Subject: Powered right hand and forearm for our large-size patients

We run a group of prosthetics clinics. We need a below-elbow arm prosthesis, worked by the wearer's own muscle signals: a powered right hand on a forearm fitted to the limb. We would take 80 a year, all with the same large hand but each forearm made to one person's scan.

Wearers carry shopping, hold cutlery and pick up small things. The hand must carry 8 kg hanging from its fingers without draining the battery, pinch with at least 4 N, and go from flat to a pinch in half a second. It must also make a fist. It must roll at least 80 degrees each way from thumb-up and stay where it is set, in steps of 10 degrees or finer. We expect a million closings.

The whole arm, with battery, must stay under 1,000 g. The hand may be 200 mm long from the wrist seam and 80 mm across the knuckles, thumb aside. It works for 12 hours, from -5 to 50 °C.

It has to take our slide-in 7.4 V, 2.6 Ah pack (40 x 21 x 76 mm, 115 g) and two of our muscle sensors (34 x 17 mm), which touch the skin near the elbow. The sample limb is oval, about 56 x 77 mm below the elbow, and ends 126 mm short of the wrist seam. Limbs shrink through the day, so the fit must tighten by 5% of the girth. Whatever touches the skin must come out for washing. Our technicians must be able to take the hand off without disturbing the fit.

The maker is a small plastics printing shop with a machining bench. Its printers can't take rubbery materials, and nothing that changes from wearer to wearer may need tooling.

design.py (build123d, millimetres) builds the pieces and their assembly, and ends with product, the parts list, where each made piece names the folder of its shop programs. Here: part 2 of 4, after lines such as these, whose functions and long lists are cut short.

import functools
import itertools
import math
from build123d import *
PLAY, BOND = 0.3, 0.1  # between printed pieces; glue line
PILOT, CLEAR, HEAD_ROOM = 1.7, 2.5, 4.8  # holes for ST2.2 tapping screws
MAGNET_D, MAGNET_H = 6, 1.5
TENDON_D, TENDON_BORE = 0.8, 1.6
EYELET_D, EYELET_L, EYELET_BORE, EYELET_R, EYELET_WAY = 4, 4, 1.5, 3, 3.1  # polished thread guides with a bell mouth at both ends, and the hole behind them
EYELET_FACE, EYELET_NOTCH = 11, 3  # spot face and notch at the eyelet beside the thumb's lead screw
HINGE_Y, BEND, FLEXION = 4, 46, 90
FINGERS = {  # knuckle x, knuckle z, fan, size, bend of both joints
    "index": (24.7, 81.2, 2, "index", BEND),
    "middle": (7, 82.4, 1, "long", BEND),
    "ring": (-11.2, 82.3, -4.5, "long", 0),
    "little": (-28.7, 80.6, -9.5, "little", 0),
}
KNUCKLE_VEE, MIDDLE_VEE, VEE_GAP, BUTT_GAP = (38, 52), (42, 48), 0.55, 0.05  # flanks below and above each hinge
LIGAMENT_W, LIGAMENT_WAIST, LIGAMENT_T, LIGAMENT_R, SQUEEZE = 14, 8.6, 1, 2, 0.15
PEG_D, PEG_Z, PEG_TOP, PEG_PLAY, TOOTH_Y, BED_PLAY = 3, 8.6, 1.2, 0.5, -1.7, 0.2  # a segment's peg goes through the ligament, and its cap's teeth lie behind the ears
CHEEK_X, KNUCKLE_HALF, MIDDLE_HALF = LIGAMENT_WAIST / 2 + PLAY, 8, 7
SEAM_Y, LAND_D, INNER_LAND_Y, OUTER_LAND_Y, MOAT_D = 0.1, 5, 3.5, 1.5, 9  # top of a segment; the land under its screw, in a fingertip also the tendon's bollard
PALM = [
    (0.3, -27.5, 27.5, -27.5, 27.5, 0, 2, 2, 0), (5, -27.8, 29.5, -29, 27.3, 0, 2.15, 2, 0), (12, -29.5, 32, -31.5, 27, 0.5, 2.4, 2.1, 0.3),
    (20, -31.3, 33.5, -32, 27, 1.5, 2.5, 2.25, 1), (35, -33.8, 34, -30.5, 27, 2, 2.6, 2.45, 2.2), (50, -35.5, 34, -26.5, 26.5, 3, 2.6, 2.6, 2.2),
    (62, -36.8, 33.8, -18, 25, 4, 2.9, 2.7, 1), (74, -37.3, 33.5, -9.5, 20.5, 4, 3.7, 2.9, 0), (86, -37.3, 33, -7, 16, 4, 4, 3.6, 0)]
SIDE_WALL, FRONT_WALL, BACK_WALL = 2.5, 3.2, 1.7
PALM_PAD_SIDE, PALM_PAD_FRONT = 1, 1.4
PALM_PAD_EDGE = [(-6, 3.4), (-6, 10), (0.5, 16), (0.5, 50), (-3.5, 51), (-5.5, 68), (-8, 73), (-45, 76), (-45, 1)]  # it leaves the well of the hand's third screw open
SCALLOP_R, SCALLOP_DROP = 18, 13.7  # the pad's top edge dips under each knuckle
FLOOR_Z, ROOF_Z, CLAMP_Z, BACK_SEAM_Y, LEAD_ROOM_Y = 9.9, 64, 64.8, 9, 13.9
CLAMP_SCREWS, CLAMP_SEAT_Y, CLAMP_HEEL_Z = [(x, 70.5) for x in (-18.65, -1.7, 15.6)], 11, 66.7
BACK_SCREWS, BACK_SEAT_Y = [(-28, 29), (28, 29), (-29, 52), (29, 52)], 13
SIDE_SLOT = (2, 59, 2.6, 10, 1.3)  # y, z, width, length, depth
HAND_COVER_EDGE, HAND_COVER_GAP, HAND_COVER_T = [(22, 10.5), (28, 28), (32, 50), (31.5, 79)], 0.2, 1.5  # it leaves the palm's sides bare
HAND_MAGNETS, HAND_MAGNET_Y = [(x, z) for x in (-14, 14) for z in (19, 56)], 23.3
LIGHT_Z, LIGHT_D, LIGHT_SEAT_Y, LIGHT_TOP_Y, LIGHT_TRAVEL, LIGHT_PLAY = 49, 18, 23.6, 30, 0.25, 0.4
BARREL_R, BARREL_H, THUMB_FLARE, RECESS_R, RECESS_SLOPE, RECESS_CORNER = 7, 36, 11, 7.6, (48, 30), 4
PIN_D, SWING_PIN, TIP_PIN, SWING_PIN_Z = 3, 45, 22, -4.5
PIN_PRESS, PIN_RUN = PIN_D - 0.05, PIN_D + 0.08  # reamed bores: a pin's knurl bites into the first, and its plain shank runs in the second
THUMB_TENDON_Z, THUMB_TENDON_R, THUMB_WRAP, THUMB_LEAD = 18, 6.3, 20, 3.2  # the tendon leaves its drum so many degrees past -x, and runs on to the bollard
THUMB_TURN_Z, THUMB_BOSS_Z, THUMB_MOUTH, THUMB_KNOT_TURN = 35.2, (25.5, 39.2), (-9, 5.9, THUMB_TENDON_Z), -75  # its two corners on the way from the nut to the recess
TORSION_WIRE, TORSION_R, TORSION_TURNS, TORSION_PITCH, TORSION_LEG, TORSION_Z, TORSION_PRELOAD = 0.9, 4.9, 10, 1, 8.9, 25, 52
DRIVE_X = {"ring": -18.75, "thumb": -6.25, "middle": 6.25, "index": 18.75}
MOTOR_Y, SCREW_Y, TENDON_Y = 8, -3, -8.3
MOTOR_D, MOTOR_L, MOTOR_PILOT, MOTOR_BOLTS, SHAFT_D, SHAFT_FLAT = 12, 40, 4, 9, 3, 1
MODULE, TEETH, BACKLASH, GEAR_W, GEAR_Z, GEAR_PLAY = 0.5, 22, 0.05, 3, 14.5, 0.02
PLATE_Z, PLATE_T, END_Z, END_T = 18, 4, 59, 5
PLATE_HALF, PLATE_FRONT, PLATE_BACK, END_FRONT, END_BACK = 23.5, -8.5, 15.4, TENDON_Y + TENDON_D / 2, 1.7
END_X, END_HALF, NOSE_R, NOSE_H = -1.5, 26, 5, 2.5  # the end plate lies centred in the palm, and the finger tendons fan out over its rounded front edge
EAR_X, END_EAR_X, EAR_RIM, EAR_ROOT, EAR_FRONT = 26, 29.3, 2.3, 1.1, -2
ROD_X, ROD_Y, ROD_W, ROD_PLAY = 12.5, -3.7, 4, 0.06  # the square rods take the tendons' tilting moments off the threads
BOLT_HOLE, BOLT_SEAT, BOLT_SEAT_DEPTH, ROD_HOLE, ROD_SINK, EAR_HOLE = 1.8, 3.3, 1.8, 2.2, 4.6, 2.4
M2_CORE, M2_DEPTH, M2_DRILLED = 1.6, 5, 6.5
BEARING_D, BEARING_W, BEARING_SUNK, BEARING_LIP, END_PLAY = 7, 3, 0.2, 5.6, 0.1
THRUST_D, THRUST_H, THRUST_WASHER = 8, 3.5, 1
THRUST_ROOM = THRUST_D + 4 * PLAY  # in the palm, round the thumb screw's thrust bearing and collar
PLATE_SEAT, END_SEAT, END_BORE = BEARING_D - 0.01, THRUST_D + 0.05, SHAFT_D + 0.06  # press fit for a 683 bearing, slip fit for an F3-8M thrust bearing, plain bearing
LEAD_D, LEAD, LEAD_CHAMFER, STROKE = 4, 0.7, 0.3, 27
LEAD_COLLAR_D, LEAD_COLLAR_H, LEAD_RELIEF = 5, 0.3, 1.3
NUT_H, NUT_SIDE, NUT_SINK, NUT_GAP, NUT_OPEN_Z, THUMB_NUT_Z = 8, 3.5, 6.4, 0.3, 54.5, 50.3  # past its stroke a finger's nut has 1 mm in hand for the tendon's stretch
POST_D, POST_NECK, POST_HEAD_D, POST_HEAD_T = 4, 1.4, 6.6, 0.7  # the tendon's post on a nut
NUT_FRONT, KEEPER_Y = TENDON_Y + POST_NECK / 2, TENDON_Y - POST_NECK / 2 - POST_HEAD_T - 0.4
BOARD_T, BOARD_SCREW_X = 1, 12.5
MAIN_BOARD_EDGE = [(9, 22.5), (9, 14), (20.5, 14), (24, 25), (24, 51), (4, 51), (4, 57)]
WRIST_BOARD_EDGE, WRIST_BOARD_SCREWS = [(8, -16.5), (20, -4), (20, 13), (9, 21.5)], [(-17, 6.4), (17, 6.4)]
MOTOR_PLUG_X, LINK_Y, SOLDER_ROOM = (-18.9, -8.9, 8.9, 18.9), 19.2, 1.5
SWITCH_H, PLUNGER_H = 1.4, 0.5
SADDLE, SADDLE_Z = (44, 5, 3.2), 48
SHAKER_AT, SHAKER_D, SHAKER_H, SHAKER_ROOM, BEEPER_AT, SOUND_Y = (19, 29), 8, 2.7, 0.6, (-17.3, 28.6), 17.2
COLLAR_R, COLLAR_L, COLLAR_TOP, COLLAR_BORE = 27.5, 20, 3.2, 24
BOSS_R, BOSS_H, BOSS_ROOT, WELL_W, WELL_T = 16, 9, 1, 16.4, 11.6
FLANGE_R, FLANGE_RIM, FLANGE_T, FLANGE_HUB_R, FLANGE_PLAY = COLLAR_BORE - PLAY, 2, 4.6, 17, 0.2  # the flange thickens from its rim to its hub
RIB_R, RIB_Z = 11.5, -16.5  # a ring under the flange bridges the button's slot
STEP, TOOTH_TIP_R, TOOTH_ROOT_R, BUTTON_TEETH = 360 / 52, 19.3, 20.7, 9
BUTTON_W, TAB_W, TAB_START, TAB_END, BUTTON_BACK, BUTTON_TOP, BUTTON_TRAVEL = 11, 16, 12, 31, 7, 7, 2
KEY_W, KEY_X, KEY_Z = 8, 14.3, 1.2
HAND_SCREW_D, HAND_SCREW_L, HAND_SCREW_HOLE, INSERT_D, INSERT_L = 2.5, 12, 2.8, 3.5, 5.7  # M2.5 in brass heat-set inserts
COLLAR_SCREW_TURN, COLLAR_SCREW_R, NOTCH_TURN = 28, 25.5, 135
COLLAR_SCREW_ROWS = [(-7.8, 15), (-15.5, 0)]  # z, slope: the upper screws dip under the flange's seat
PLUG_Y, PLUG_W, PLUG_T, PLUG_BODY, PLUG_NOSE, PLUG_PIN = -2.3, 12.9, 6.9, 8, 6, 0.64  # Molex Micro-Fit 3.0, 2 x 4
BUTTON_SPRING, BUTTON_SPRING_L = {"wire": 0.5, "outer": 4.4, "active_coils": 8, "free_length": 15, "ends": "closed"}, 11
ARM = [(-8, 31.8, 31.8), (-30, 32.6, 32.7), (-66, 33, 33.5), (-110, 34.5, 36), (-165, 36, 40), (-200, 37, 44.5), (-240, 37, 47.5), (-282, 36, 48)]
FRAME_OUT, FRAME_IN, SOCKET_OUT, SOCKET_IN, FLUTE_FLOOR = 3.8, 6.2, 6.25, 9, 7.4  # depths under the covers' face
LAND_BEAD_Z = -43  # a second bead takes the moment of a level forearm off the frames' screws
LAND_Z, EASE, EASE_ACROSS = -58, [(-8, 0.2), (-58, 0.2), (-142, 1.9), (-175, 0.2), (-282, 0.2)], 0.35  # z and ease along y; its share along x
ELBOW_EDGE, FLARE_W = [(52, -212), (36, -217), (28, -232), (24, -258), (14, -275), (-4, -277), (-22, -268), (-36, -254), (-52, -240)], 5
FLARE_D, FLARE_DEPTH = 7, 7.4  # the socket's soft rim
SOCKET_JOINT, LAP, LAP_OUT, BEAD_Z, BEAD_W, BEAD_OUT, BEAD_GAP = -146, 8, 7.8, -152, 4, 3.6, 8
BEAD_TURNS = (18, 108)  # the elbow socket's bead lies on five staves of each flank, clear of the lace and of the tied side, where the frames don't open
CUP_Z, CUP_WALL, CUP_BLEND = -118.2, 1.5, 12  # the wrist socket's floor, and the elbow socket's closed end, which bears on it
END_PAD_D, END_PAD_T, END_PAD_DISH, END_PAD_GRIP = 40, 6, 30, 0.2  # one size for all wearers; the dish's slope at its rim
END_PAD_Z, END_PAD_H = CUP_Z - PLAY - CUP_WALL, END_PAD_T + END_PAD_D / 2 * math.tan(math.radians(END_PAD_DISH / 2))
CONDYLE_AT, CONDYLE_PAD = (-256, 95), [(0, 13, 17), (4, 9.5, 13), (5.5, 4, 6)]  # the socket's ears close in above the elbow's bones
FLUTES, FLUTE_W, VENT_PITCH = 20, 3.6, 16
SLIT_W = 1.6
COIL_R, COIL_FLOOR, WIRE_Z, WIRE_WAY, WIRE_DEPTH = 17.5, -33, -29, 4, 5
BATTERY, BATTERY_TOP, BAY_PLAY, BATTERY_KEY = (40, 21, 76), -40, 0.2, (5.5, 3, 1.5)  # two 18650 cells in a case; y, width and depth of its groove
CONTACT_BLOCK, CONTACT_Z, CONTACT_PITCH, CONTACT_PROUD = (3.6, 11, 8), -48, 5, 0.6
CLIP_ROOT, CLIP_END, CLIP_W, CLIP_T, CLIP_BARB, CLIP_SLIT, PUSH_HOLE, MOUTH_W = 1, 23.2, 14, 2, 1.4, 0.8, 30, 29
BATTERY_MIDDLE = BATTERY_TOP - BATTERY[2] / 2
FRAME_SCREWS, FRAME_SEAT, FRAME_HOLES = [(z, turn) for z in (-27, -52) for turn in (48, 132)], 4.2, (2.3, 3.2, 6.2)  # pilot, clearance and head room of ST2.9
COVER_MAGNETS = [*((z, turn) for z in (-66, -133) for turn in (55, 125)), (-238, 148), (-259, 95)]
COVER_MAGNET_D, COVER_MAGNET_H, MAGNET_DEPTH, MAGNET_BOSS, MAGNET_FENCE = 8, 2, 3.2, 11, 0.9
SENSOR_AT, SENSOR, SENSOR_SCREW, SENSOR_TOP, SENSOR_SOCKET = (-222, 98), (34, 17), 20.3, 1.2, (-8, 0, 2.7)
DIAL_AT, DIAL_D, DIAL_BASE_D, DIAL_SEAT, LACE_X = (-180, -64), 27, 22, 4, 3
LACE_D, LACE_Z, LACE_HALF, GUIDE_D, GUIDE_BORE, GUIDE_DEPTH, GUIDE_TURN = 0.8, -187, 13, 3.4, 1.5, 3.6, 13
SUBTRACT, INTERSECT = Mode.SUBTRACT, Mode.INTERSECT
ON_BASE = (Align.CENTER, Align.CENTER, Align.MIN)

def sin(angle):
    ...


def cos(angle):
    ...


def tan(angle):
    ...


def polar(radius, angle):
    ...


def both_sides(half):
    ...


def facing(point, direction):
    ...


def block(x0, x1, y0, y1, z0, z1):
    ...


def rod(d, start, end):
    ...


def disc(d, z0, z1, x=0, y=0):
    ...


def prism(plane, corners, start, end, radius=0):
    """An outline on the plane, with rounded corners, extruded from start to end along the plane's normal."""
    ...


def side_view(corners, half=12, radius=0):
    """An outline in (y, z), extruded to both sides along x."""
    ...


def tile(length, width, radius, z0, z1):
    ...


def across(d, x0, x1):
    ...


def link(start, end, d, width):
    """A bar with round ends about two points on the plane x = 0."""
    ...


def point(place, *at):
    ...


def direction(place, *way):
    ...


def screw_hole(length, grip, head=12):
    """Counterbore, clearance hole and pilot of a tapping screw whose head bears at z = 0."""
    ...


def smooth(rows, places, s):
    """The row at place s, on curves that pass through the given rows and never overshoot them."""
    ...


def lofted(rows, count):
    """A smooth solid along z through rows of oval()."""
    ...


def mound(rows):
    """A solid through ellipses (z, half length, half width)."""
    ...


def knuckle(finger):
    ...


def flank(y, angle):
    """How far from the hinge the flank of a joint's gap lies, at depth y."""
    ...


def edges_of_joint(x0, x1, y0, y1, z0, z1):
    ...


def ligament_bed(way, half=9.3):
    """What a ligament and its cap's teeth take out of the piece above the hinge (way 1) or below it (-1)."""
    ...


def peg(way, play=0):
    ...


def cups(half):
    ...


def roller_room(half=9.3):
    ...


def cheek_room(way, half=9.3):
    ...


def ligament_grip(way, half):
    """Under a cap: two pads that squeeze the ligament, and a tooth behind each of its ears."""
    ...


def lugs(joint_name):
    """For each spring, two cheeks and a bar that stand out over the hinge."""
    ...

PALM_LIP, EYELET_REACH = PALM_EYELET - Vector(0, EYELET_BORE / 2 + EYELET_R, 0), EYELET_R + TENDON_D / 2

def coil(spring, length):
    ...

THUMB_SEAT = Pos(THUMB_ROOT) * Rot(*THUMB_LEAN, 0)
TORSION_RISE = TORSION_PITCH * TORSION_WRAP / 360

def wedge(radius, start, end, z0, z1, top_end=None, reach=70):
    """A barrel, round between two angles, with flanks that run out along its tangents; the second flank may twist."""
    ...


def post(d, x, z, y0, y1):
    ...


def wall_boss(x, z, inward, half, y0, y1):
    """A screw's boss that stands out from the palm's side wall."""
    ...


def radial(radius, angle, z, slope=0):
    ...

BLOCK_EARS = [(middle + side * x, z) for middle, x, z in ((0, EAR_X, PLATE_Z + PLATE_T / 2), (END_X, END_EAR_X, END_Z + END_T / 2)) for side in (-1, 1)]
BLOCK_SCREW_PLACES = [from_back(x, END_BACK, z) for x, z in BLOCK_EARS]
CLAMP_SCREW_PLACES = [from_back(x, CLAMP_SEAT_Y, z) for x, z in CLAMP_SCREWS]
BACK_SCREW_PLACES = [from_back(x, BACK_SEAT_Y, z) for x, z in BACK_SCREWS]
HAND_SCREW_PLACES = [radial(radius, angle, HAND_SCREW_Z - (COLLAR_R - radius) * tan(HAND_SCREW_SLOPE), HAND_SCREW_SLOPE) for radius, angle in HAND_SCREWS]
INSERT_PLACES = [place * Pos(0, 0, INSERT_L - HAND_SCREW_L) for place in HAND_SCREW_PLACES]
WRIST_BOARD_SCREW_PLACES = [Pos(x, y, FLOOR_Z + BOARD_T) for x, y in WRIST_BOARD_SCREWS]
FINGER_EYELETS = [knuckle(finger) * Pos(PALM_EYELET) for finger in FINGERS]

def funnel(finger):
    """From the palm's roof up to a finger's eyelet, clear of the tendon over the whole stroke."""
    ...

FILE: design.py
def thumb_bends():
    """The two arcs in which the thumb's tendon turns between its nut and its drum."""
    x, y, z = THUMB_MOUTH
    meets = math.degrees(math.atan2(y, x) + math.acos(THUMB_TENDON_R / math.hypot(x, y)))
    way = [*(Vector(DRIVE_X["thumb"], TENDON_Y, height) for height in (THUMB_NUT_Z, THUMB_TURN_Z)), point(THUMB_SEAT, x, y, z), point(THUMB_SEAT, *polar(THUMB_TENDON_R, meets), z)]
    arcs = []
    for before, corner, after in zip(way, way[1:], way[2:]):
        first, last = (corner - before).normalized(), (after - corner).normalized()
        short = EYELET_REACH * tan(first.get_angle(last) / 2)
        arcs.append(Edge.make_tangent_arc(corner - first * short, first, corner + last * short))
    return arcs


# Each has its z toward the open end of its seat: the first inside the palm, the second in the thumb's recess.
THUMB_EYELETS = [facing(arc @ 0.5 + (arc @ 0.5 - arc.arc_center).normalized() * (EYELET_BORE - TENDON_D) / 2, way * (arc % 0.5)) for arc, way in zip(thumb_bends(), (-1, 1))]
EYELETS = FINGER_EYELETS + THUMB_EYELETS


def thumb_passage():
    """Between the thumb's eyelets. It narrows toward its middle, so that a threading wire finds its way from either end."""
    first, second = thumb_bends()
    start, end = (point(place, 0, 0, BOND - EYELET_L / 2) for place in THUMB_EYELETS)
    rims = ((start, first % 0.5, EYELET_WAY), ((first @ 1 + second @ 0) / 2, first % 1, TENDON_BORE + PLAY), (end, second % 0.5, EYELET_WAY))
    return Solid.make_loft([Wire.make_circle(d / 2, Plane(origin=at, x_dir=way.cross(Vector(0, 1, 0)), z_dir=way)) for at, way, d in rims], ruled=True)


def eyelet_relief():
    """A spot face level with the thumb's first eyelet, and a notch that opens the upper half of its seat where the lead screw leaves no room for a wall."""
    place = THUMB_EYELETS[0]
    axis = direction(place, *UP)
    notch = block(-EYELET_NOTCH / 2, EYELET_NOTCH / 2, 0, EYELET_D, -PLAY, EYELET_L)
    return Location(Plane(origin=place.position, x_dir=Vector(BACK).cross(axis), z_dir=axis)) * notch.fuse(disc(EYELET_FACE, EYELET_L / 2, 2 * EYELET_L))


def make_eyelet():
    with BuildPart() as eyelet:
        with BuildSketch(Plane.XZ):
            Rectangle(EYELET_D / 2, EYELET_L, align=(Align.MIN, Align.CENTER))
            with Locations((EYELET_BORE / 2 + EYELET_R, 0)):
                Circle(EYELET_R, mode=INTERSECT)
        revolve(axis=Axis.Z)
    return eyelet.part


@functools.cache
def palm_skin(side=0, front=0, back=0):
    """The palm's outer body, or a body that lies so far inside it."""
    return lofted([(z, x0 + side, x1 - side, y0 + front, y1 - back, *form) for z, x0, x1, y0, y1, *form in PALM], 16)


def palm_room():
    return palm_skin(SIDE_WALL, FRONT_WALL, BACK_WALL) & block(-50, 50, -50, 50, FLOOR_Z, ROOF_Z)


def knuckle_gaps():
    """What each finger takes off the head of the palm: a bevel in front of its hinge and a square stop behind it."""
    front = [(y, -flank(y, KNUCKLE_VEE[0])) for y in (-30, LIGAMENT_T / 2 - 0.2)]
    outline = [*front, (LIGAMENT_T / 2 - 0.2, -BUTT_GAP), (30, -BUTT_GAP), (30, 20), (-30, 20)]
    return [knuckle(finger) * prism(Plane.YZ, outline, -14 if finger == "little" else -9.3, 14 if finger == "index" else 9.3) for finger in FINGERS]


def thumb_recess(wall=0, ends=0):
    recess = wedge(RECESS_R + wall, 90, 90 + RECESS_SLOPE[0], -PLAY - ends, BARREL_H + PLAY + ends, 90 + RECESS_SLOPE[1])
    if wall:
        return THUMB_SEAT * recess
    # The corner between floor and sloping wall is rounded more and more toward the palm's face
    rims = []
    for x, r in ((-4, 0.5), (-26, RECESS_CORNER)):
        a, b, c = Vector(x, -r, 0), Vector(x, 0, r), Vector(x, 2, -2)
        rims.append(Wire([Edge.make_tangent_arc(a, (0, 1, 0), b), Edge.make_line(b, c), Edge.make_line(c, a)]))
    return THUMB_SEAT * recess.cut(Rot(0, 0, RECESS_SLOPE[0]) * Pos(0, RECESS_R + 1, -PLAY - BOND) * Solid.make_loft(rims, ruled=True))


@functools.cache
def palm_pad_zone(bond=0):
    scallops = [knuckle(finger) * facing((0, 0, SCALLOP_R - SCALLOP_DROP), FRONT) * Solid.make_cone(SCALLOP_R + 1, SCALLOP_R - 3, 60) for finger in FINGERS]
    return side_view(PALM_PAD_EDGE, 50, 2).cut(*scallops).cut(palm_skin(PALM_PAD_SIDE + bond, PALM_PAD_FRONT + bond, 1))


def make_palm():
    with BuildPart() as room:
        add(palm_room())
        add(thumb_recess(1.5, 4.5) & block(-50, 50, -50, KEEPER_Y, 0, 60), mode=SUBTRACT)
        add([wall_boss(x, z, 2.2, 2.6, -12, EAR_FRONT) for x, z in BLOCK_EARS], mode=SUBTRACT)
        add([wall_boss(x, z, 2.6, 2.8, 0, BACK_SEAM_Y + 1) for x, z in BACK_SCREWS], mode=SUBTRACT)
        x = DRIVE_X["thumb"]
        boss = [(x - 4.2, -35), (x - 4.2, TENDON_Y + 2.2), (x - 3.6, TENDON_Y + 2.8), (x + 2.7, TENDON_Y + 2.8), (2.3, KEEPER_Y + 1.5), (2.3, KEEPER_Y), (10, KEEPER_Y), (10, -35)]
        add(prism(Plane.XY, boss, *THUMB_BOSS_Z), mode=SUBTRACT)  # carries the thumb's eyelets
        add(Pos(DRIVE_X["ring"], 0) * block(-0.8, 0.8, -35, KEEPER_Y, PLATE_Z + PLATE_T, END_Z - 1), mode=SUBTRACT)  # keeps the shared tendon on its post
        edge = WRIST_BOARD_EDGE[0][1]
        add(block(-7, 1, edge - 3, edge + 1.3, FLOOR_Z, FLOOR_Z + 2.8).cut(block(-7, 1, edge - PLAY, 0, 0, FLOOR_Z + BOARD_T + 0.2)), mode=SUBTRACT)  # lip over the wrist board
        ear = EAR_X + EAR_RIM + PLAY
        add([Pos(x, 0) * prism(Plane.XY, both_sides([(half, EAR_FRONT - EAR_ROOT), (half + EAR_ROOT + 0.1, EAR_FRONT)]), z - 1.5, z + END_T)
             for x, half, z in ((0, PLATE_HALF, PLATE_Z), (END_X, END_HALF, END_Z))])
        add(block(-ear, ear, EAR_FRONT, BACK_SEAM_Y + 1, PLATE_Z - 0.5, PLATE_Z + PLATE_T + 0.5))
        add([disc(MODULE * (TEETH + 2) + 1.2, GEAR_Z, PLATE_Z + BOND, *SCREW_HOLES[end]) for end in (0, -1)])  # clears the outer gears
        add(disc(THRUST_ROOM, MOTOR_Z, MOTOR_Z + lead_stations(-1)[2], DRIVE_X["thumb"], SCREW_Y))  # clears the thumb screw's thrust bearing and collar
    with BuildPart() as palm:
        add(palm_skin())
        add(palm_pad_zone(BOND), mode=SUBTRACT)
        add(side_view([(BACK_SEAM_Y, FLOOR_Z), (40, FLOOR_Z), (40, 95), (HINGE_Y + SEAM_Y, 95), (HINGE_Y + SEAM_Y, CLAMP_Z), (BACK_SEAM_Y, CLAMP_Z)], 50), mode=SUBTRACT)
        add(room.part, mode=SUBTRACT)
        # Head: bevels, ligament beds, cups and pegs, heels for the clamp, seats of the eyelets and the tendons' ways to them
        add(knuckle_gaps(), mode=SUBTRACT)
        add([knuckle(finger) * ligament_bed(-1, LIGAMENT_W / 2 + PLAY) for finger in FINGERS], mode=SUBTRACT)
        add([knuckle(finger) * part for finger in FINGERS for part in (*cups(KNUCKLE_HALF), peg(-1))])
        add([knuckle(finger) * roller_room() for finger in FINGERS], mode=SUBTRACT)
        add([post(3, x, CLAMP_HEEL_Z, 0, HINGE_Y + LIGAMENT_T / 2) for x, _ in CLAMP_SCREWS])
        add([place * disc(EYELET_D + 2 * BOND, -EYELET_L / 2, 2 * EYELET_L) for place in EYELETS], mode=SUBTRACT)
        add([*map(funnel, FINGERS), thumb_passage(), eyelet_relief()], mode=SUBTRACT)
        # Thumb: recess, pin bore with a hole to knock the pin out by, notch for the spring's leg
        add([thumb_recess(), THUMB_SEAT * rod(2, (0.3, -0.2, SWING_PIN_Z + 1), (-4.5, 3, -14))], mode=SUBTRACT)
        leg = TORSION_R + TORSION_WIRE / 2
        add([THUMB_SEAT * disc(PIN_PRESS, SWING_PIN_Z, 70),
             THUMB_SEAT * block(leg - TORSION_WIRE - PLAY, leg, 5, TORSION_LEG + 1, TORSION_Z + TORSION_RISE - TORSION_WIRE, BARREL_H + 0.1)], mode=SUBTRACT)
        # Wrist: bore with two keys, and the release button's window
        keys = [block(side * (KEY_X + 0.2), side * 20, 0.2 - KEY_W / 2, KEY_W / 2 - 0.2, KEY_Z, FLOOR_Z) for side in (-1, 1)]
        add(disc(2 * BOSS_R + PLAY, 0, FLOOR_Z).cut(*keys), mode=SUBTRACT)
        add(Solid.make_cone(BOSS_R + 1.2, BOSS_R, 1.2), mode=SUBTRACT)
        add(block(-TAB_W / 2 - PLAY, TAB_W / 2 + PLAY, 0, 40, 0, BUTTON_TOP + PLAY), mode=SUBTRACT)
        add(prism(Plane.XY, [(x * 1.03, y * 1.03) for x, y in both_sides(WRIST_BOARD_EDGE)], FLOOR_Z, FLOOR_Z + BOARD_T + 0.2), mode=SUBTRACT)
        add(Pos(0, LINK_Y, FLOOR_Z) * tile(16, 3.6, 1, -SOLDER_ROOM, 0), mode=SUBTRACT)  # room for the wrist link's solder joints
        # Screw holes, and the slot in the little finger's side
        add([place * disc(HEAD_ROOM + PLAY, 0, 12).fuse(disc(HAND_SCREW_HOLE, -HAND_SCREW_L, 0)) for place in HAND_SCREW_PLACES], mode=SUBTRACT)
        add([place * disc(PILOT, -length - 0.8, 0) for places, length in (
            (CLAMP_SCREW_PLACES, 13), (BACK_SCREW_PLACES + BLOCK_SCREW_PLACES, 9.5), (WRIST_BOARD_SCREW_PLACES, 6.5)) for place in places], mode=SUBTRACT)
        y, z, width, length, depth = SIDE_SLOT
        with BuildSketch(Plane.YZ.offset(smooth(PALM, [row[0] for row in PALM], z)[1] + depth)):
            with Locations((y, z)):
                SlotOverall(length - 1, width, rotation=90)
        extrude(amount=-4, mode=SUBTRACT)
    return palm.part


def make_palm_pad():
    with BuildPart() as pad:
        add(palm_skin())
        add(palm_pad_zone(), mode=INTERSECT)
        add([thumb_recess(), *knuckle_gaps()], mode=SUBTRACT)
    return pad.part


def make_knuckle_clamp():
    with BuildPart() as clamp:
        add(palm_skin())
        add(block(-50, 50, HINGE_Y + LIGAMENT_T / 2, 40, CLAMP_Z + PLAY, 95), mode=INTERSECT)
        add(knuckle_gaps(), mode=SUBTRACT)
        add([knuckle(finger) * room for finger in FINGERS for room in (*cheek_room(-1, 10.5), peg(-1, PEG_PLAY))], mode=SUBTRACT)
        add([knuckle(finger) * part for finger in FINGERS for part in (*lugs("knuckle"), *ligament_grip(-1, LIGAMENT_W / 2))])
        add(palm_skin(SIDE_WALL, FRONT_WALL, BACK_WALL) & block(-50, 50, LEAD_ROOM_Y, 40, 60, 70), mode=SUBTRACT)
        add([place * screw_hole(13, 8) for place in CLAMP_SCREW_PLACES], mode=SUBTRACT)
    return clamp.part


def make_back_plate():
    with BuildPart() as room:
        add(palm_skin(SIDE_WALL, FRONT_WALL, BACK_WALL))
        add([wall_boss(x, z, 3.3, 3.6, 0, 30) for x, z in BACK_SCREWS], mode=SUBTRACT)
        add([post(MAGNET_D + 5, x, z, HAND_MAGNET_Y - MAGNET_H - 0.9, 30) for x, z in HAND_MAGNETS], mode=SUBTRACT)
        add(post(LIGHT_D + 5, 0, LIGHT_Z, LIGHT_SEAT_Y, 30), mode=SUBTRACT)
    with BuildPart() as plate:
        add(palm_skin())
        add(block(-50, 50, BACK_SEAM_Y, 40, FLOOR_Z + PLAY, CLAMP_Z), mode=INTERSECT)
        add(room.part, mode=SUBTRACT)
        add([post(LIGHT_D + 2 * PLAY, 0, LIGHT_Z, 0, 40), post(LIGHT_D + 3.6, 0, LIGHT_Z, 0, LIGHT_SEAT_Y)], mode=SUBTRACT)
        for d, y in ((MAGNET_D + PLAY, HAND_MAGNET_Y - MAGNET_H), (MAGNET_D + 3, HAND_MAGNET_Y)):
            add([post(d, x, z, y, 40) for x, z in HAND_MAGNETS], mode=SUBTRACT)
        add([place * screw_hole(9.5, 5) for place in BACK_SCREW_PLACES], mode=SUBTRACT)
        add(MAIN_BOARD * disc(SHAKER_D + SHAKER_ROOM, 0, BOARD_T + SHAKER_H + SHAKER_ROOM, *SHAKER_AT), mode=SUBTRACT)
        x, z = BACK_SCREWS[1]
        add(Pos(x, SOUND_Y, z) * across(2.5, -8, 0), mode=SUBTRACT)  # the beeper sounds through this screw's well, beside the cover's edge
    return plate.part


def make_hand_cover():
    inside, outside = -HAND_COVER_GAP, -HAND_COVER_GAP - HAND_COVER_T
    with BuildPart() as cover:
        add(palm_skin(outside, outside, outside))
        with BuildSketch(Plane.XZ.offset(-BACK_SEAM_Y)) as plan:
            Polygon(*[(x - 0.5, z) for x, z in both_sides(HAND_COVER_EDGE)], align=None)
            fillet(plan.vertices(), 6)
        extrude(amount=-30, mode=INTERSECT)
        add(palm_skin(inside, inside, inside).cut(*[post(MAGNET_D + 2, x, z, HAND_MAGNET_Y, 40) for x, z in HAND_MAGNETS]), mode=SUBTRACT)
        add([post(MAGNET_D + PLAY, x, z, 0, HAND_MAGNET_Y + MAGNET_H) for x, z in HAND_MAGNETS], mode=SUBTRACT)
        add(post(LIGHT_D + 2, 0, LIGHT_Z, 0, 40), mode=SUBTRACT)
    return cover.part


def make_lit_button():
    """Its origin is on the main board's top face: a hollow dome with a stem that rests on the switch, and a flange that lies free under the back plate."""
    seat, top = (y - PLATE_BACK - BOARD_T for y in (LIGHT_SEAT_Y - LIGHT_PLAY, LIGHT_TOP_Y))
    r, stem = LIGHT_D / 2, SWITCH_H + PLUNGER_H
    with BuildPart() as button:
        with BuildSketch(Plane.XZ):
            with BuildLine():
                Polyline((0, top), (0, stem), (3.4, stem), (3.4, top - 2), (r - 1.5, top - 3), (r - 1.5, seat - 1), (r + 1.4, seat - 1), (r + 1.4, seat), (r, seat), (r, top - 2))
                TangentArc((0, top), (r, top - 2), tangent=(1, 0))
            make_face()
        revolve(axis=Axis.Z)
    return button.part


# ---------------------------------------------------------------- Actuator block

LEAD_SPAN = END_Z - PLATE_Z - PLATE_T
MOTOR_BOLT_HOLES = [(x, MOTOR_Y + side * MOTOR_BOLTS / 2) for x in DRIVE_X.values() for side in (-1, 1)]
ROD_HOLES = [(-ROD_X, ROD_Y), (ROD_X, ROD_Y)]
NUT_ROD = (DRIVE_X["index"] - ROD_X, ROD_Y - SCREW_Y)
FINGER_DRIVES = [drive for drive in DRIVE_X if drive in FINGERS]
SCREW_HOLES, THRUST_SEATS = ([(DRIVE_X[drive], SCREW_Y) for drive in drives] for drives in (DRIVE_X, FINGER_DRIVES))


def plate_outline(half_width, front, back, ear_x, corner_r):
    """A plate of the actuator block, with a mounting ear at each end."""
    half = [(half_width, front), (half_width, EAR_FRONT), (ear_x + EAR_RIM, EAR_FRONT), (ear_x + EAR_RIM, END_BACK)]
    if back > END_BACK:
        half += [(half_width - 1.4, END_BACK), (half_width - 1.4, back)]
    with BuildSketch() as outline:
        Polygon(*both_sides(half), align=None)
        fillet([corner for corner in outline.vertices() if not EAR_FRONT - 1 < corner.Y < END_BACK + 1], corner_r)
        fillet([corner for corner in outline.vertices() if EAR_FRONT - 1 < corner.Y < END_BACK + 1 and abs(corner.X) < ear_x], EAR_ROOT)
    return outline.face()


def motor_plate_outline():
    return plate_outline(PLATE_HALF, PLATE_FRONT, PLATE_BACK, EAR_X, 3)


def end_plate_outline():
    return Pos(END_X, 0) * plate_outline(END_HALF, END_FRONT, END_BACK, END_EAR_X, 0.6)


def bearing_plate(outline, ears, thickness, bore, sinks_up):
    """Four bores for the lead screws, two countersinks for the guide rods, and a hole through each ear."""
    sink = Plane.XY.offset(thickness) if sinks_up else Plane(origin=(0, 0, 0), x_dir=(-1, 0, 0), z_dir=(0, 0, -1))
    with BuildPart() as plate:
        extrude(outline, thickness, dir=(0, 0, 1))
        add([disc(bore, 0, thickness, x, y) for x, y in SCREW_HOLES], mode=SUBTRACT)
        with Locations(sink), Locations(*ROD_HOLES):
            CounterSinkHole(ROD_HOLE / 2, ROD_SINK / 2, counter_sink_angle=90)
        add([post(EAR_HOLE, x, thickness / 2, EAR_FRONT, END_BACK) for x, _ in ears], mode=SUBTRACT)
    return plate.part


def make_motor_plate():
    with BuildPart() as plate:
        add(bearing_plate(motor_plate_outline(), BLOCK_EARS[:2], PLATE_T, BEARING_LIP, False))
        add([disc(PLATE_SEAT, PLATE_T - BEARING_W - BEARING_SUNK, PLATE_T, x, y) for x, y in SCREW_HOLES], mode=SUBTRACT)
        add([disc(MOTOR_PILOT, 0, PLATE_T, x, MOTOR_Y) for x in DRIVE_X.values()], mode=SUBTRACT)
        for d, depth in ((BOLT_HOLE, PLATE_T), (BOLT_SEAT, BOLT_SEAT_DEPTH)):
            add([disc(d, 0, depth, x, y) for x, y in MOTOR_BOLT_HOLES], mode=SUBTRACT)
        for d, depth in ((2, M2_DEPTH), (M2_CORE, M2_DRILLED)):  # M2 for the main board
            add([post(d, side * BOARD_SCREW_X, PLATE_T / 2, PLATE_BACK - depth, PLATE_BACK) for side in (-1, 1)], mode=SUBTRACT)
    return plate.part


def make_end_plate():
    with BuildPart() as plate:
        add(bearing_plate(end_plate_outline(), BLOCK_EARS[2:], END_T, END_BORE, True))
        add([disc(END_SEAT, 0, THRUST_H, x, y) for x, y in THRUST_SEATS], mode=SUBTRACT)
        with Locations((0, END_FRONT + NOSE_R, END_T - NOSE_H)):  # the nose
            add(block(-30, 30, -NOSE_R - 1, 1 - NOSE_R, 0, NOSE_H).cut(across(2 * NOSE_R, -30, 30)), mode=SUBTRACT)
    return plate.part


def make_guide_rod():
    with BuildPart() as guide:
        Box(ROD_W, ROD_W, LEAD_SPAN, align=ON_BASE)
        for d, depth in ((2, M2_DEPTH), (M2_CORE, M2_DRILLED)):  # M2 at both ends
            add([disc(d, 0, depth), disc(d, LEAD_SPAN - depth, LEAD_SPAN)], mode=SUBTRACT)
    return guide.part


SHAFT_END, SHAFT_TOP = GEAR_Z - PLATE_Z - PLATE_T, LEAD_SPAN + END_T - PLAY  # lead screws and motors have their origins on the motor plate's top face


def shaft_flat():
    return block(SHAFT_FLAT, SHAFT_D, -SHAFT_D, SHAFT_D, SHAFT_END, SHAFT_END + GEAR_W)


def lead_stations(way):
    """Along a screw that its tendon pulls up (way 1) or down (-1): the thread's start and end, the foot and rim of the collar's cone, and the collar's face."""
    start, face = (0, LEAD_SPAN) if way > 0 else (LEAD_SPAN - END_PLAY, THRUST_H)
    rim = face - way * LEAD_COLLAR_H
    foot = rim - way * (LEAD_COLLAR_D - SHAFT_D) / 2
    return start, foot - way * LEAD_RELIEF, foot, rim, face


def make_lead_screw(way=1):
    start, end, foot, rim, face = lead_stations(way)
    core, crest, collar = SHAFT_D / 2, LEAD_D / 2, LEAD_COLLAR_D / 2
    with BuildPart() as screw:
        add(disc(SHAFT_D, SHAFT_END, SHAFT_TOP))
        chamfer(screw.edges().filter_by(GeomType.CIRCLE), LEAD_CHAMFER)
        for rims in ([(crest - LEAD_CHAMFER, start), (crest, start + way * LEAD_CHAMFER), (crest, end)], [(core, foot), (collar, rim), (collar, face)]):
            with BuildSketch(Plane.XZ):
                Polygon(*[(0, rims[0][1]), *rims, (0, rims[-1][1])][::way], align=None)
            revolve(axis=Axis.Z)
        add(shaft_flat(), mode=SUBTRACT)
    return screw.part


def make_thumb_lead_screw():
    return make_lead_screw(-1)


def nut_outline():
    """A nut as seen from its post: its y runs along the thread."""
    with BuildSketch() as outline:
        with Locations((-NUT_SIDE, 0)):
            RectangleRounded(NUT_SIDE + NUT_ROD[0] - NUT_GAP, NUT_H, 0.4, align=(Align.MIN, Align.CENTER))
    return outline.face()


def make_drive_nut():
    front, fork = NUT_FRONT - SCREW_Y, (ROD_W + ROD_PLAY) / 2
    with BuildPart() as nut:
        extrude(Plane.XZ.offset(-NUT_SIDE) * nut_outline(), NUT_SIDE - front)
        add([post(POST_D, 0, 0, front, front - POST_NECK), post(POST_HEAD_D, 0, 0, front - POST_NECK, front - POST_NECK - POST_HEAD_T)])
        add(Pos(NUT_ROD) * block(-(ROD_W + NUT_GAP) / 2, ROD_W, -fork, fork, -NUT_H, NUT_H), mode=SUBTRACT)
        with Locations(Pos(0, 0, NUT_H / 2), Rot(180, 0, 0) * Pos(0, 0, NUT_H / 2)):
            CounterSinkHole(LEAD_D / 2, NUT_SINK / 2, NUT_H / 2, counter_sink_angle=90)
    return nut.part

def spur_gear(play):
    pitch_r = MODULE * TEETH / 2
    base_r, root_r, tip_r = pitch_r * cos(20), pitch_r - 1.25 * MODULE, pitch_r + MODULE

    def half_tooth(r):
        pressure = math.acos(min(base_r / r, 1))
        return math.degrees((math.pi * MODULE / 2 - BACKLASH) / (2 * pitch_r) + tan(20) - math.radians(20) - math.tan(pressure) + pressure)

    radii = (root_r, base_r, pitch_r, (pitch_r + tip_r) / 2, tip_r)
    tooth = [*((r, -half_tooth(r)) for r in radii), *((r, half_tooth(r)) for r in reversed(radii))]
    with BuildPart() as gear:
        with BuildSketch():
            Polygon(*[polar(r, 360 * k / TEETH + angle) for k in range(TEETH) for r, angle in tooth], align=None)
        extrude(amount=GEAR_W)
        add(disc(SHAFT_D + 2 * play, 0, GEAR_W).cut(block(SHAFT_FLAT + play, 3, -3, 3, 0, GEAR_W)), mode=SUBTRACT)
    return gear.part


def make_motor_gear():
    return spur_gear(-GEAR_PLAY)


def make_screw_gear():
    return spur_gear(GEAR_PLAY)


def make_motor():
    with BuildPart() as motor:
        Cylinder(MOTOR_D / 2, MOTOR_L, align=ON_BASE)
        add(disc(MOTOR_PILOT - 0.02, -1, 0))
        add([disc(MOTOR_D + 1, z, z + 0.4).cut(disc(MOTOR_D - 0.6, z, z + 0.4)) for z in (12, MOTOR_L - 4)], mode=SUBTRACT)  # gearhead, motor, encoder
        add([disc(SHAFT_D + 0.04, -1, 6), *(disc(1.6, 0, 3.6, 0, side * MOTOR_BOLTS / 2) for side in (-1, 1))], mode=SUBTRACT)
    return motor.part


def make_motor_shaft():
    with BuildPart() as shaft:
        add(disc(SHAFT_D, SHAFT_END, 6))
        add(shaft_flat(), mode=SUBTRACT)
    return shaft.part


def ring(bore, outside, height):
    with BuildPart() as part:
        Cylinder(outside / 2, height, align=ON_BASE)
        Hole(bore / 2)
    return part.part


def make_bearing_inner_ring():
    return ring(SHAFT_D, 4.3, BEARING_W)


def make_bearing_outer_ring():
    return ring(4.4, BEARING_D, BEARING_W)


def make_thrust_shaft_washer():
    return ring(SHAFT_D, THRUST_D - 0.2, THRUST_H - THRUST_WASHER)  # with the cage and its balls


def make_thrust_housing_washer():
    return ring(SHAFT_D + 0.2, THRUST_D, THRUST_WASHER)


# ---------------------------------------------------------------- Boards

MAIN_BOARD = Location(Plane(origin=(0, PLATE_BACK, 0), x_dir=(-1, 0, 0), z_dir=(0, 1, 0)))  # its y is the hand's z
MAIN_BOARD_SCREWS = [(side * BOARD_SCREW_X, PLATE_Z + PLATE_T / 2) for side in (-1, 1)]


def motor_nets(k):
    return [f"M{k}A", f"M{k}B", "GND", "+3V3S", f"ENC{k}A", f"ENC{k}B"]


def bare_board(half_edge, holes, d):
    with BuildPart() as board:
        add(prism(Plane.XY, both_sides(half_edge), 0, BOARD_T, 1))
        with Locations(*holes):
            Hole(d / 2)
    return board.part


def make_main_board():
    return bare_board(MAIN_BOARD_EDGE, MAIN_BOARD_SCREWS, 2.2)


def make_wrist_board():
    return bare_board(WRIST_BOARD_EDGE, WRIST_BOARD_SCREWS, 2.7)


def make_board_saddle():
    """Lies across the motors' backs, and bears the main board under its button."""
    length, width, height = SADDLE
    with BuildPart() as saddle:
        with BuildSketch():
            RectangleRounded(length, width, 1)
        extrude(amount=-height)
        add([post(MOTOR_D, x, MOTOR_Y - PLATE_BACK, -width, width) for x in DRIVE_X.values()], mode=SUBTRACT)
    return saddle.part


def make_switch():
    with BuildPart() as switch:
        Box(4.2, 2.8, SWITCH_H, align=ON_BASE)
        add(disc(1.66, SWITCH_H - PLUNGER_H - LIGHT_TRAVEL, SWITCH_H), mode=SUBTRACT)
    return switch.part


def make_switch_plunger():
    with BuildPart() as plunger:
        add(disc(1.6, SWITCH_H - PLUNGER_H, SWITCH_H + PLUNGER_H))
    return plunger.part


def make_vibration_motor():
    return dowel(SHAKER_D, SHAKER_H)


# ---------------------------------------------------------------- Wrist

COLLAR_SCREW_PLACES = [radial(COLLAR_SCREW_R, COLLAR_SCREW_TURN + 45 * k, *COLLAR_SCREW_ROWS[k % 2]) for k in range(8)]
FLANGE_TOP = -COLLAR_TOP - FLANGE_PLAY
BUTTON_STOP, BUTTON_AXIS_Z = BUTTON_BACK - BUTTON_TRAVEL, 3.6


def lock_teeth(first, last, play=0):
    """The outline of the teeth numbered first to last, counted from +y, that mesh with the collar."""
    return [polar(r - play, 90 + k * STEP + side * (share * STEP - 2 * play)) for k in range(first, last + 1)
            for side, r, share in ((-1, TOOTH_TIP_R, 0.31), (-1, TOOTH_ROOT_R, 0.24), (1, TOOTH_ROOT_R, 0.24), (1, TOOTH_TIP_R, 0.31))]


def make_wrist_collar():
    last = round(90 / STEP) + BUTTON_TEETH // 2
    with BuildPart() as collar:
        add(disc(2 * COLLAR_R, -COLLAR_L, 0))
        add(disc(2 * COLLAR_BORE, -COLLAR_L, -COLLAR_TOP), mode=SUBTRACT)
        chamfer(collar.edges().filter_by(GeomType.CIRCLE).group_by(Axis.Z)[0] + collar.edges().group_by(Axis.Z)[-1], 0.5)
        with Locations(facing((0, 0, -COLLAR_TOP), DOWN)):
            CounterSinkHole(BOSS_R + PLAY, BOSS_R + PLAY + BOSS_ROOT, COLLAR_TOP, counter_sink_angle=90)
        add(prism(Plane.XY, lock_teeth(-last, last), -COLLAR_TOP, 0), mode=SUBTRACT)  # the arc's ends are the wrist's stops
        add([place * screw_hole(6.5, 3) for place in COLLAR_SCREW_PLACES], mode=SUBTRACT)
        add(Rot(0, 0, NOTCH_TURN) * block(COLLAR_R - 1.5, 30, -2.3, 2.3, -1.8, 0), mode=SUBTRACT)
    return collar.part


def under_flange(radius):
    """The height of the flange's conical underside."""
    return FLANGE_TOP - FLANGE_T + (FLANGE_T - FLANGE_RIM) * (radius - FLANGE_HUB_R) / (FLANGE_R - FLANGE_HUB_R)


def make_clutch_plate():
    under = under_flange(FLANGE_HUB_R)
    with BuildPart() as plate:
        with BuildSketch(Plane.XZ) as section:
            Polygon((0, under), (RIB_R, under), (RIB_R, RIB_Z), (FLANGE_HUB_R, RIB_Z), (FLANGE_HUB_R, under), (FLANGE_R, under_flange(FLANGE_R)),
                    (FLANGE_R, FLANGE_TOP), (BOSS_R, FLANGE_TOP), (BOSS_R, BOSS_H), (0, BOSS_H), align=None)
            fillet(section.vertices().sort_by_distance((BOSS_R, FLANGE_TOP))[0], BOSS_ROOT)
        revolve(axis=Axis.Z)
        chamfer(plate.edges().group_by(Axis.Z)[-1], 0.6)
        # Seat of the plug, and the well that the hand's header enters
        with Locations((0, PLUG_Y)):
            add(tile(PLUG_W + 3.4, PLUG_T + 3.4, 1.5, -PLUG_BODY - 1.2, FLANGE_TOP))
            add([tile(PLUG_W + PLAY, PLUG_T + PLAY, 0, -PLUG_BODY, 0), tile(PLUG_W - 1.4, PLUG_T - 0.8, 1, -12, 0)], mode=SUBTRACT)
            add(Pos(0, -0.6, 0) * tile(WELL_W, WELL_T, 1.5, -0.6, BOSS_H), mode=SUBTRACT)
        # Slot of the release button, with the spring's stud; keyways; holes for the inserts
        for width, start in ((BUTTON_W, BUTTON_STOP), (TAB_W, TAB_START - BUTTON_TRAVEL - PLAY), (2 * BOSS_R, TAB_START + PLAY)):
            add(block(-width / 2 - PLAY, width / 2 + PLAY, start, 20, FLANGE_TOP, BOSS_H), mode=SUBTRACT)
        add(post(3, 0, BUTTON_AXIS_Z, BUTTON_STOP, BUTTON_STOP + 1.8))
        add([block(side * KEY_X, side * 20, -KEY_W / 2, KEY_W / 2, KEY_Z, BOSS_H) for side in (-1, 1)], mode=SUBTRACT)
        add([place * disc(INSERT_D, -INSERT_L - 0.5, 2) for place in INSERT_PLACES], mode=SUBTRACT)
    return plate.part


def make_wrist_button():
    teeth = lock_teeth(-(BUTTON_TEETH // 2), BUTTON_TEETH // 2, 0.15)[:2 * BUTTON_TEETH]
    teeth = list(itertools.accumulate(teeth, lambda last, corner: (min(last[0], corner[0]), corner[1])))  # no flank is undercut as it slides
    stem = [(BUTTON_W / 2, BUTTON_BACK), (BUTTON_W / 2, TAB_START), (TAB_W / 2, TAB_START)]
    with BuildPart() as button:
        with BuildSketch(Plane.XY.offset(PLAY)) as tab:
            Polygon(*both_sides([*stem, (TAB_W / 2, TAB_END)]), align=None)
            fillet(tab.vertices().group_by(Axis.Y)[-1], 3.5)
        extrude(amount=BUTTON_TOP - PLAY)
        add(prism(Plane.XY, both_sides([*stem[:2], *teeth]), -COLLAR_TOP, PLAY))
        add(edges_of_joint(TAB_W / 2, TAB_W, 0, TAB_END, 0, PLAY), mode=SUBTRACT)  # the outer teeth slide under the palm with play
        add(post(BUTTON_SPRING["outer"] + 0.5, 0, BUTTON_AXIS_Z, 0, BUTTON_STOP + BUTTON_SPRING_L), mode=SUBTRACT)
    return button.part


def make_button_spring():
    return coil(BUTTON_SPRING, BUTTON_SPRING_L)


def make_wrist_plug():
    # It mates blind, and the hand's screws keep it in, so its latch is trimmed off
    with BuildPart() as plug:
        add(tile(PLUG_W, PLUG_T, 0, -PLUG_BODY, 0))
        with BuildSketch(), GridLocations(3, 3, 4, 2):
            Rectangle(2.4, 2.4)
            Rectangle(PLUG_PIN, PLUG_PIN, mode=SUBTRACT)
        extrude(amount=PLUG_NOSE)
    return plug.part


def make_wrist_header():
    with BuildPart() as header:
        add(tile(15.6, 7.4, 0, 0.3, FLOOR_Z))
        with BuildSketch(), GridLocations(3, 3, 4, 2):
            Rectangle(2.6, 2.6)
            Rectangle(PLUG_PIN, PLUG_PIN, mode=SUBTRACT)
        extrude(amount=PLUG_NOSE + 0.6, mode=SUBTRACT)
    return header.part


# ---------------------------------------------------------------- Forearm

def arm_point(z, turn, depth=0, eased=False):
    (_, a, b), (_, ease) = (smooth(rows, [-row[0] for row in rows], -z) for rows in (ARM, EASE))
    return Vector((a - depth - eased * ease * EASE_ACROSS) * cos(turn), (b - depth - eased * ease) * sin(turn), z)


def arm_row(z, depth, eased=False):
    return z, arm_point(z, 0, depth, eased).X, arm_point(z, 90, depth, eased).Y


def on_arm(z, turn, depth=0):
    """A place under the covers' face: its z points outward and its x toward the wrist."""
    along = arm_point(z + 1, turn) - arm_point(z - 1, turn)
    normal = (arm_point(z, turn + 1) - arm_point(z, turn - 1)).cross(along)
    return Location(Plane(origin=arm_point(z, turn), x_dir=along, z_dir=normal)) * Pos(0, 0, -depth)


@functools.cache
def arm_skin(depth=0, eased=False):
    top, bottom, count = ARM[0][0], ARM[-1][0], 20 if eased else 10
    return mound([arm_row(bottom + (top - bottom) * k / count, depth, eased) for k in range(count + 1)])


def arm_length(depth, z0, z1, eased=False):
    return arm_skin(depth, eased) & block(-70, 70, -70, 70, z0, z1)


def arm_groove(turn, z0, z1, width, depth, eased=False):
    """A groove that follows the forearm from z0 to z1, its floor at that depth."""
    side, count = Vector(*polar(width / 2, turn + 90)), max(round(abs(z1 - z0) / 15), 2)
    ends = [(arm_point(z, turn, depth, eased), arm_point(z, turn, -3)) for z in (z0 + (z1 - z0) * k / count for k in range(count + 1))]
    return Solid.make_loft([Wire.make_polygon([floor - side, floor + side, top + side, top - side]) for floor, top in ends])


def elbow_line(back):
    """Points of the elbow's edge as seen from the side, or of a line so far back from it."""
    rim = Edge.make_spline([Vector(x, -70, z) for x, z in ELBOW_EDGE])
    return [rim @ (k / 24) + (rim % (k / 24)).cross(Vector(0, -back, 0)) for k in range(25)]


def elbow_opening(back):
    """What lies beyond that line."""
    line = elbow_line(back)
    corners = [line[-1], Vector(line[-1].X, -70, -300), Vector(line[0].X, -70, -300), line[0]]
    return Solid.extrude(Face(Wire([Edge.make_spline(line), *map(Edge.make_line, corners, corners[1:])])), (0, 140, 0))


def mouth_stations(count=48):
    """Planes across the socket's mouth, just beyond the frames' ends. Their y runs through the wall."""
    line, way = elbow_line(FLARE_D / 2), []
    for turn in range(0, 360, 10):
        z, = smooth([[at.Z] for at in line], [-at.X for at in line], -arm_point(SENSOR_AT[0], turn, FLARE_DEPTH).X)
        way.append(arm_point(z, turn, FLARE_DEPTH))
    loop = Edge.make_spline(way, periodic=True)
    stations = [(loop @ (k / count), loop % (k / count)) for k in range(count)]
    return [Plane(origin=at, x_dir=heading.cross(Vector(at.X, at.Y)), z_dir=heading) for at, heading in stations]


def vent(z, turn):
    return on_arm(z, turn, SOCKET_OUT) * Solid.extrude(Face(Wire([Edge.make_ellipse(2.8, 0.9)])), (0, 0, -5.5))


def sensor_place(side):
    return on_arm(SENSOR_AT[0], side * SENSOR_AT[1])


def frame_screw_places(side):
    return [on_arm(z, side * turn, FRAME_SEAT) for z, turn in FRAME_SCREWS]


def sensor_screw_places(side):
    return [sensor_place(side) * Pos(end * SENSOR_SCREW, 0, SENSOR_TOP) for end in (-1, 1)]


def cover_magnet_places(side):
    return [on_arm(z, side * turn, MAGNET_DEPTH) for z, turn in COVER_MAGNETS]


def push_hole():
    width = BATTERY[1] + 2 * BAY_PLAY
    low, high = (Vector(0, 0, BATTERY_MIDDLE + end * (PUSH_HOLE - width) / 2) for end in (-1, 1))
    return Pos(-BATTERY[0] / 2 - 10, 0, 0) * link(low, high, width, 20)


def bead(z, play=0, eased=False, zone=None):
    """It locks a socket in the frames' grooves, and its two gaps keep it from turning. With the frames spread at the lace, the elbow socket comes out for washing."""
    band = arm_length(BEAD_OUT - play, z - BEAD_W / 2 - play, z + BEAD_W / 2 + play, eased)
    return (band & zone if zone else band).cut(block(play - BEAD_GAP / 2, BEAD_GAP / 2 - play, -70, 70, -300, 0))


def on_guides(*way):
    """A line through (z from the lace's middle, turn) at the depth of the lace."""
    return Edge.make_spline([arm_point(LACE_Z + z, turn, GUIDE_DEPTH) for z, turn in way])


def lace_loop(gap, side):
    """The U that a cord makes on a frame, beside the gap at that turn."""
    half = [(LACE_HALF, 0), (LACE_HALF - 1, 7), (LACE_HALF - 6, 16)]
    return on_guides(*((z, gap + side * (GUIDE_TURN + turn)) for z, turn in [*half, (0, 19), *both_sides(half)[3:]]))


def lace_lead(side):
    """From the dial to the inner frame's edge."""
    start = DIAL_AT[0] - LACE_Z + side * LACE_X
    return on_guides(*((start + (side * LACE_HALF - start) * share, -GUIDE_TURN - turn) for share, turn in ((0.3, 22), (0.85, 9), (1, 0))))


FLUTE_TURNS = [360 * (k + 0.5) / FLUTES for k in range(FLUTES)]
DIAL = on_arm(*DIAL_AT, DIAL_SEAT)
CONTACTS = Pos(-BATTERY[0] / 2 - CONTACT_PROUD, 0, CONTACT_Z)


def make_wrist_socket():
    long, wide, high = (size + 2 * BAY_PLAY for size in BATTERY)
    top, bottom = BATTERY_TOP + BAY_PLAY, BATTERY_TOP + BAY_PLAY - high
    screws, rebate = frame_screw_places(1) + frame_screw_places(-1), END_PAD_Z - END_PAD_H
    with BuildPart() as socket:
        add([arm_length(SOCKET_OUT, LAND_Z, -COLLAR_L), arm_length(SOCKET_OUT, SOCKET_JOINT, LAND_Z, True)])
        add(arm_skin(FRAME_OUT + 0.5) & block(-50, 50, -1.7, 1.7, -35, -COLLAR_L - 1))  # ridges between the frames
        add(bead(LAND_BEAD_Z))
        add(disc(2 * COLLAR_BORE - PLAY, -COLLAR_L, under_flange(FLANGE_R) - FLANGE_PLAY))
        chamfer(socket.edges().group_by(Axis.Z)[-1], 0.6)
        # Seat of the clutch plate, room for the cable's coil, two cable channels and a bridge for the tie
        seat = Pos(0, 0, under_flange(FLANGE_HUB_R) - FLANGE_PLAY) * Solid.make_cone(FLANGE_HUB_R, FLANGE_R, FLANGE_T - FLANGE_RIM)
        add([seat, disc(2 * COIL_R, COIL_FLOOR, 0)], mode=SUBTRACT)
        add(block(-WIRE_WAY / 2, WIRE_WAY / 2, -40, 40, COIL_FLOOR, 0), mode=SUBTRACT)
        add(Pos(0, 0, COIL_FLOOR) * across(9, 7, 11), mode=SUBTRACT)
        add(block(6, 12, -1.2, 1.2, COIL_FLOOR - 1, WIRE_Z - 2))
        # Battery compartment with a key in its roof, a hole to push the battery out by, and the contacts' seat with a way for their leads
        key_y, key_w, key_h = BATTERY_KEY
        add([block(-long / 2, 40, -wide / 2, wide / 2, bottom, top), push_hole()], mode=SUBTRACT)
        add(Pos(0, key_y, top) * tile(long, key_w - 2 * PLAY, 0, -key_h, 0))
        deep, broad, tall = CONTACT_BLOCK
        add([CONTACTS * block(-deep, 2, -broad / 2 - BOND, broad / 2 + BOND, -tall / 2 - BOND, tall / 2 + BOND),
             CONTACTS * block(-deep, 7, 1 - broad / 2, broad / 2 - 1, 0, WIRE_Z + 3 - CONTACT_Z)], mode=SUBTRACT)
        # The latch holds with a square face. Pressed aside, it lets the contacts' springs push the battery past it
        z0, z1 = BATTERY_MIDDLE - CLIP_W / 2, BATTERY_MIDDLE + CLIP_W / 2
        slits = block(CLIP_ROOT, 40, 0, MOUTH_W / 2, z0 - CLIP_SLIT, z1 + CLIP_SLIT)
        add(slits.cut(block(0, CLIP_END, 0, wide / 2 + CLIP_T, z0, z1)), mode=SUBTRACT)
        add(prism(Plane.XY, [(long / 2, wide / 2), (long / 2, wide / 2 - CLIP_BARB), (long / 2 + 0.6, wide / 2 - CLIP_BARB), (CLIP_END, wide / 2)], z0, z1))
        # Hollow flanks with their windows and the frame screws' bosses, and the cup with a rebate for the elbow socket
        hollow = arm_skin(SOCKET_IN, True).cut(*(place * disc(FRAME_HOLES[2] + 1, -20, 0) for place in screws))
        for side in (-1, 1):
            add(hollow & block(-50, 50, side * (wide / 2 + CLIP_T), side * 50, bottom, COIL_FLOOR - 2.5), mode=SUBTRACT)
            add(prism(Plane.XZ, both_sides([(9, bottom + 10), (9, LAND_Z - 2)]), side * 15, side * 50, 5), mode=SUBTRACT)
        add([arm_length(SOCKET_IN, SOCKET_JOINT - 1, CUP_Z, True), arm_length(LAP_OUT - PLAY, SOCKET_JOINT - 1, rebate, True)], mode=SUBTRACT)
        # Flutes with vents. They run up to the land, unless the battery's mouth or a window stops them
        for turn in FLUTE_TURNS:
            aside, first = abs(turn % 180 - 90), round(rebate) + 7
            end = CUP_Z - 1 if cos(turn) > cos(30) else bottom + 8 if aside < 20 else LAND_Z - 2
            vents = range(first, end - 5, VENT_PITCH - 2) if 20 < aside < 50 else [first]
            add([arm_groove(turn, rebate + 1.5, end, FLUTE_W, FLUTE_FLOOR, True), *(vent(z, turn) for z in vents)], mode=SUBTRACT)
        add([*(place * disc(PILOT, -7.2, 0) for place in COLLAR_SCREW_PLACES), *(place * disc(FRAME_HOLES[0], -10.1, 0) for place in screws)], mode=SUBTRACT)
    return socket.part


def condyle_pad(side):
    return on_arm(CONDYLE_AT[0], side * CONDYLE_AT[1], SOCKET_OUT + 1.5) * OVER * mound(CONDYLE_PAD)


def socket_grooves():
    """The elbow socket's flutes, slits, and openings. The slits run out at the mouth, save those that stop at a sensor's panel."""
    start, rim = BEAD_Z - BEAD_W, elbow_opening(FLARE_D + 2)
    flutes, slits, openings = [], [], [sensor_place(side) * tile(SENSOR[0] + 1, SENSOR[1] + 2, 4.5, -15, 0) for side in (-1, 1)]

    def end_of(turn, past=0):
        if abs(abs(turn - 180) - (180 - SENSOR_AT[1])) < 27:
            return SENSOR_AT[0] + SENSOR[0] // 2 + 4
        return next(z for z in range(start, -300, -1) if rim.is_inside(arm_point(z, turn, SOCKET_OUT))) - past

    for k, turn in enumerate(FLUTE_TURNS):
        between = turn - FLUTE_TURNS[0]
        flutes.append(arm_groove(turn, end_of(turn), start, FLUTE_W, FLUTE_FLOOR, True))
        slits.append(arm_groove(between, max(end_of(between, 60), ARM[-1][0]), SOCKET_JOINT + LAP - 1, SLIT_W, SOCKET_IN + 3, True))
        openings += [vent(z, turn) for z in range(start - 7 - VENT_PITCH // 2 * (k % 2), end_of(turn) + 5, -VENT_PITCH)]
    return flutes, slits, openings


def limb():
    """The room for the limb. Its end rounds off into the end pad's dish without a step."""
    rim, r, bottom = END_PAD_Z - END_PAD_H, END_PAD_D / 2 - BOND, ARM[-1][0] - 1
    top, a, b = arm_row(rim - CUP_BLEND * cos(END_PAD_DISH), SOCKET_IN, True)
    rows = [arm_row(bottom + (top - bottom) * k / 20, SOCKET_IN, True) for k in range(21)]
    for turn in ((90 - END_PAD_DISH) * k / 3 for k in (1, 2, 3)):
        share = (1 - cos(turn)) / (1 - sin(END_PAD_DISH))
        rows.append((top + CUP_BLEND * sin(turn), a + (r - a) * share, b + (r - b) * share))
    return mound(rows).cut(*map(condyle_pad, (-1, 1)))


@functools.cache
def socket_shell():
    spigot, end, mouth = SOCKET_JOINT + LAP, END_PAD_D / 2 + CUP_WALL, mouth_stations()
    trim = [Edge.make_spline([plane.from_local_coords((0, y)) for plane in mouth], periodic=True, parameters=list(range(len(mouth) + 1))) for y in (-4, 4)]
    ends = [2 * arm_point(BEAD_Z, turn, BEAD_OUT, True) for turn in BEAD_TURNS]
    flanks = [prism(Plane.XY, [(0, 0), *((at.X, side * at.Y) for at in ends)], -300, 0) for side in (-1, 1)]
    with BuildPart() as shell:
        add([arm_length(SOCKET_OUT, -300, SOCKET_JOINT, True), arm_length(LAP_OUT, SOCKET_JOINT, spigot, True)])
        add([mound([arm_row(spigot, LAP_OUT + BOND, True), (END_PAD_Z + CUP_WALL, end, end)]), *(bead(BEAD_Z, eased=True, zone=flank) for flank in flanks)])
        add([limb(), disc(END_PAD_D, END_PAD_Z - END_PAD_H - 1, END_PAD_Z), disc(6, END_PAD_Z, CUP_Z)], mode=SUBTRACT)  # with the pad's seat, and a hole to push it out by
    return max(shell.part.split(Face.make_surface_from_curves(*trim), Keep.ALL), key=lambda part: part.volume)


def make_elbow_socket():
    """A closed, washable cup. Its staves hinge in the thin spigot: they give as the limb goes in, and as the lace draws the frames together."""
    shell, grooves = socket_shell(), socket_grooves()
    with BuildPart() as socket:
        add(shell)
        for cuts in grooves:
            add(cuts, mode=SUBTRACT)
    return socket.part


def make_socket_rim():
    rounds = [Wire.make_circle(FLARE_D / 2, plane) for plane in mouth_stations()]
    half = len(rounds) // 2
    with BuildPart() as rim:
        add(Solid.fuse(*(Solid.make_loft((rounds * 2)[start:start + half + 1]) for start in (half // 2 + 1, 3 * half // 2 + 1))))
        add(socket_shell(), mode=SUBTRACT)
    return rim.part
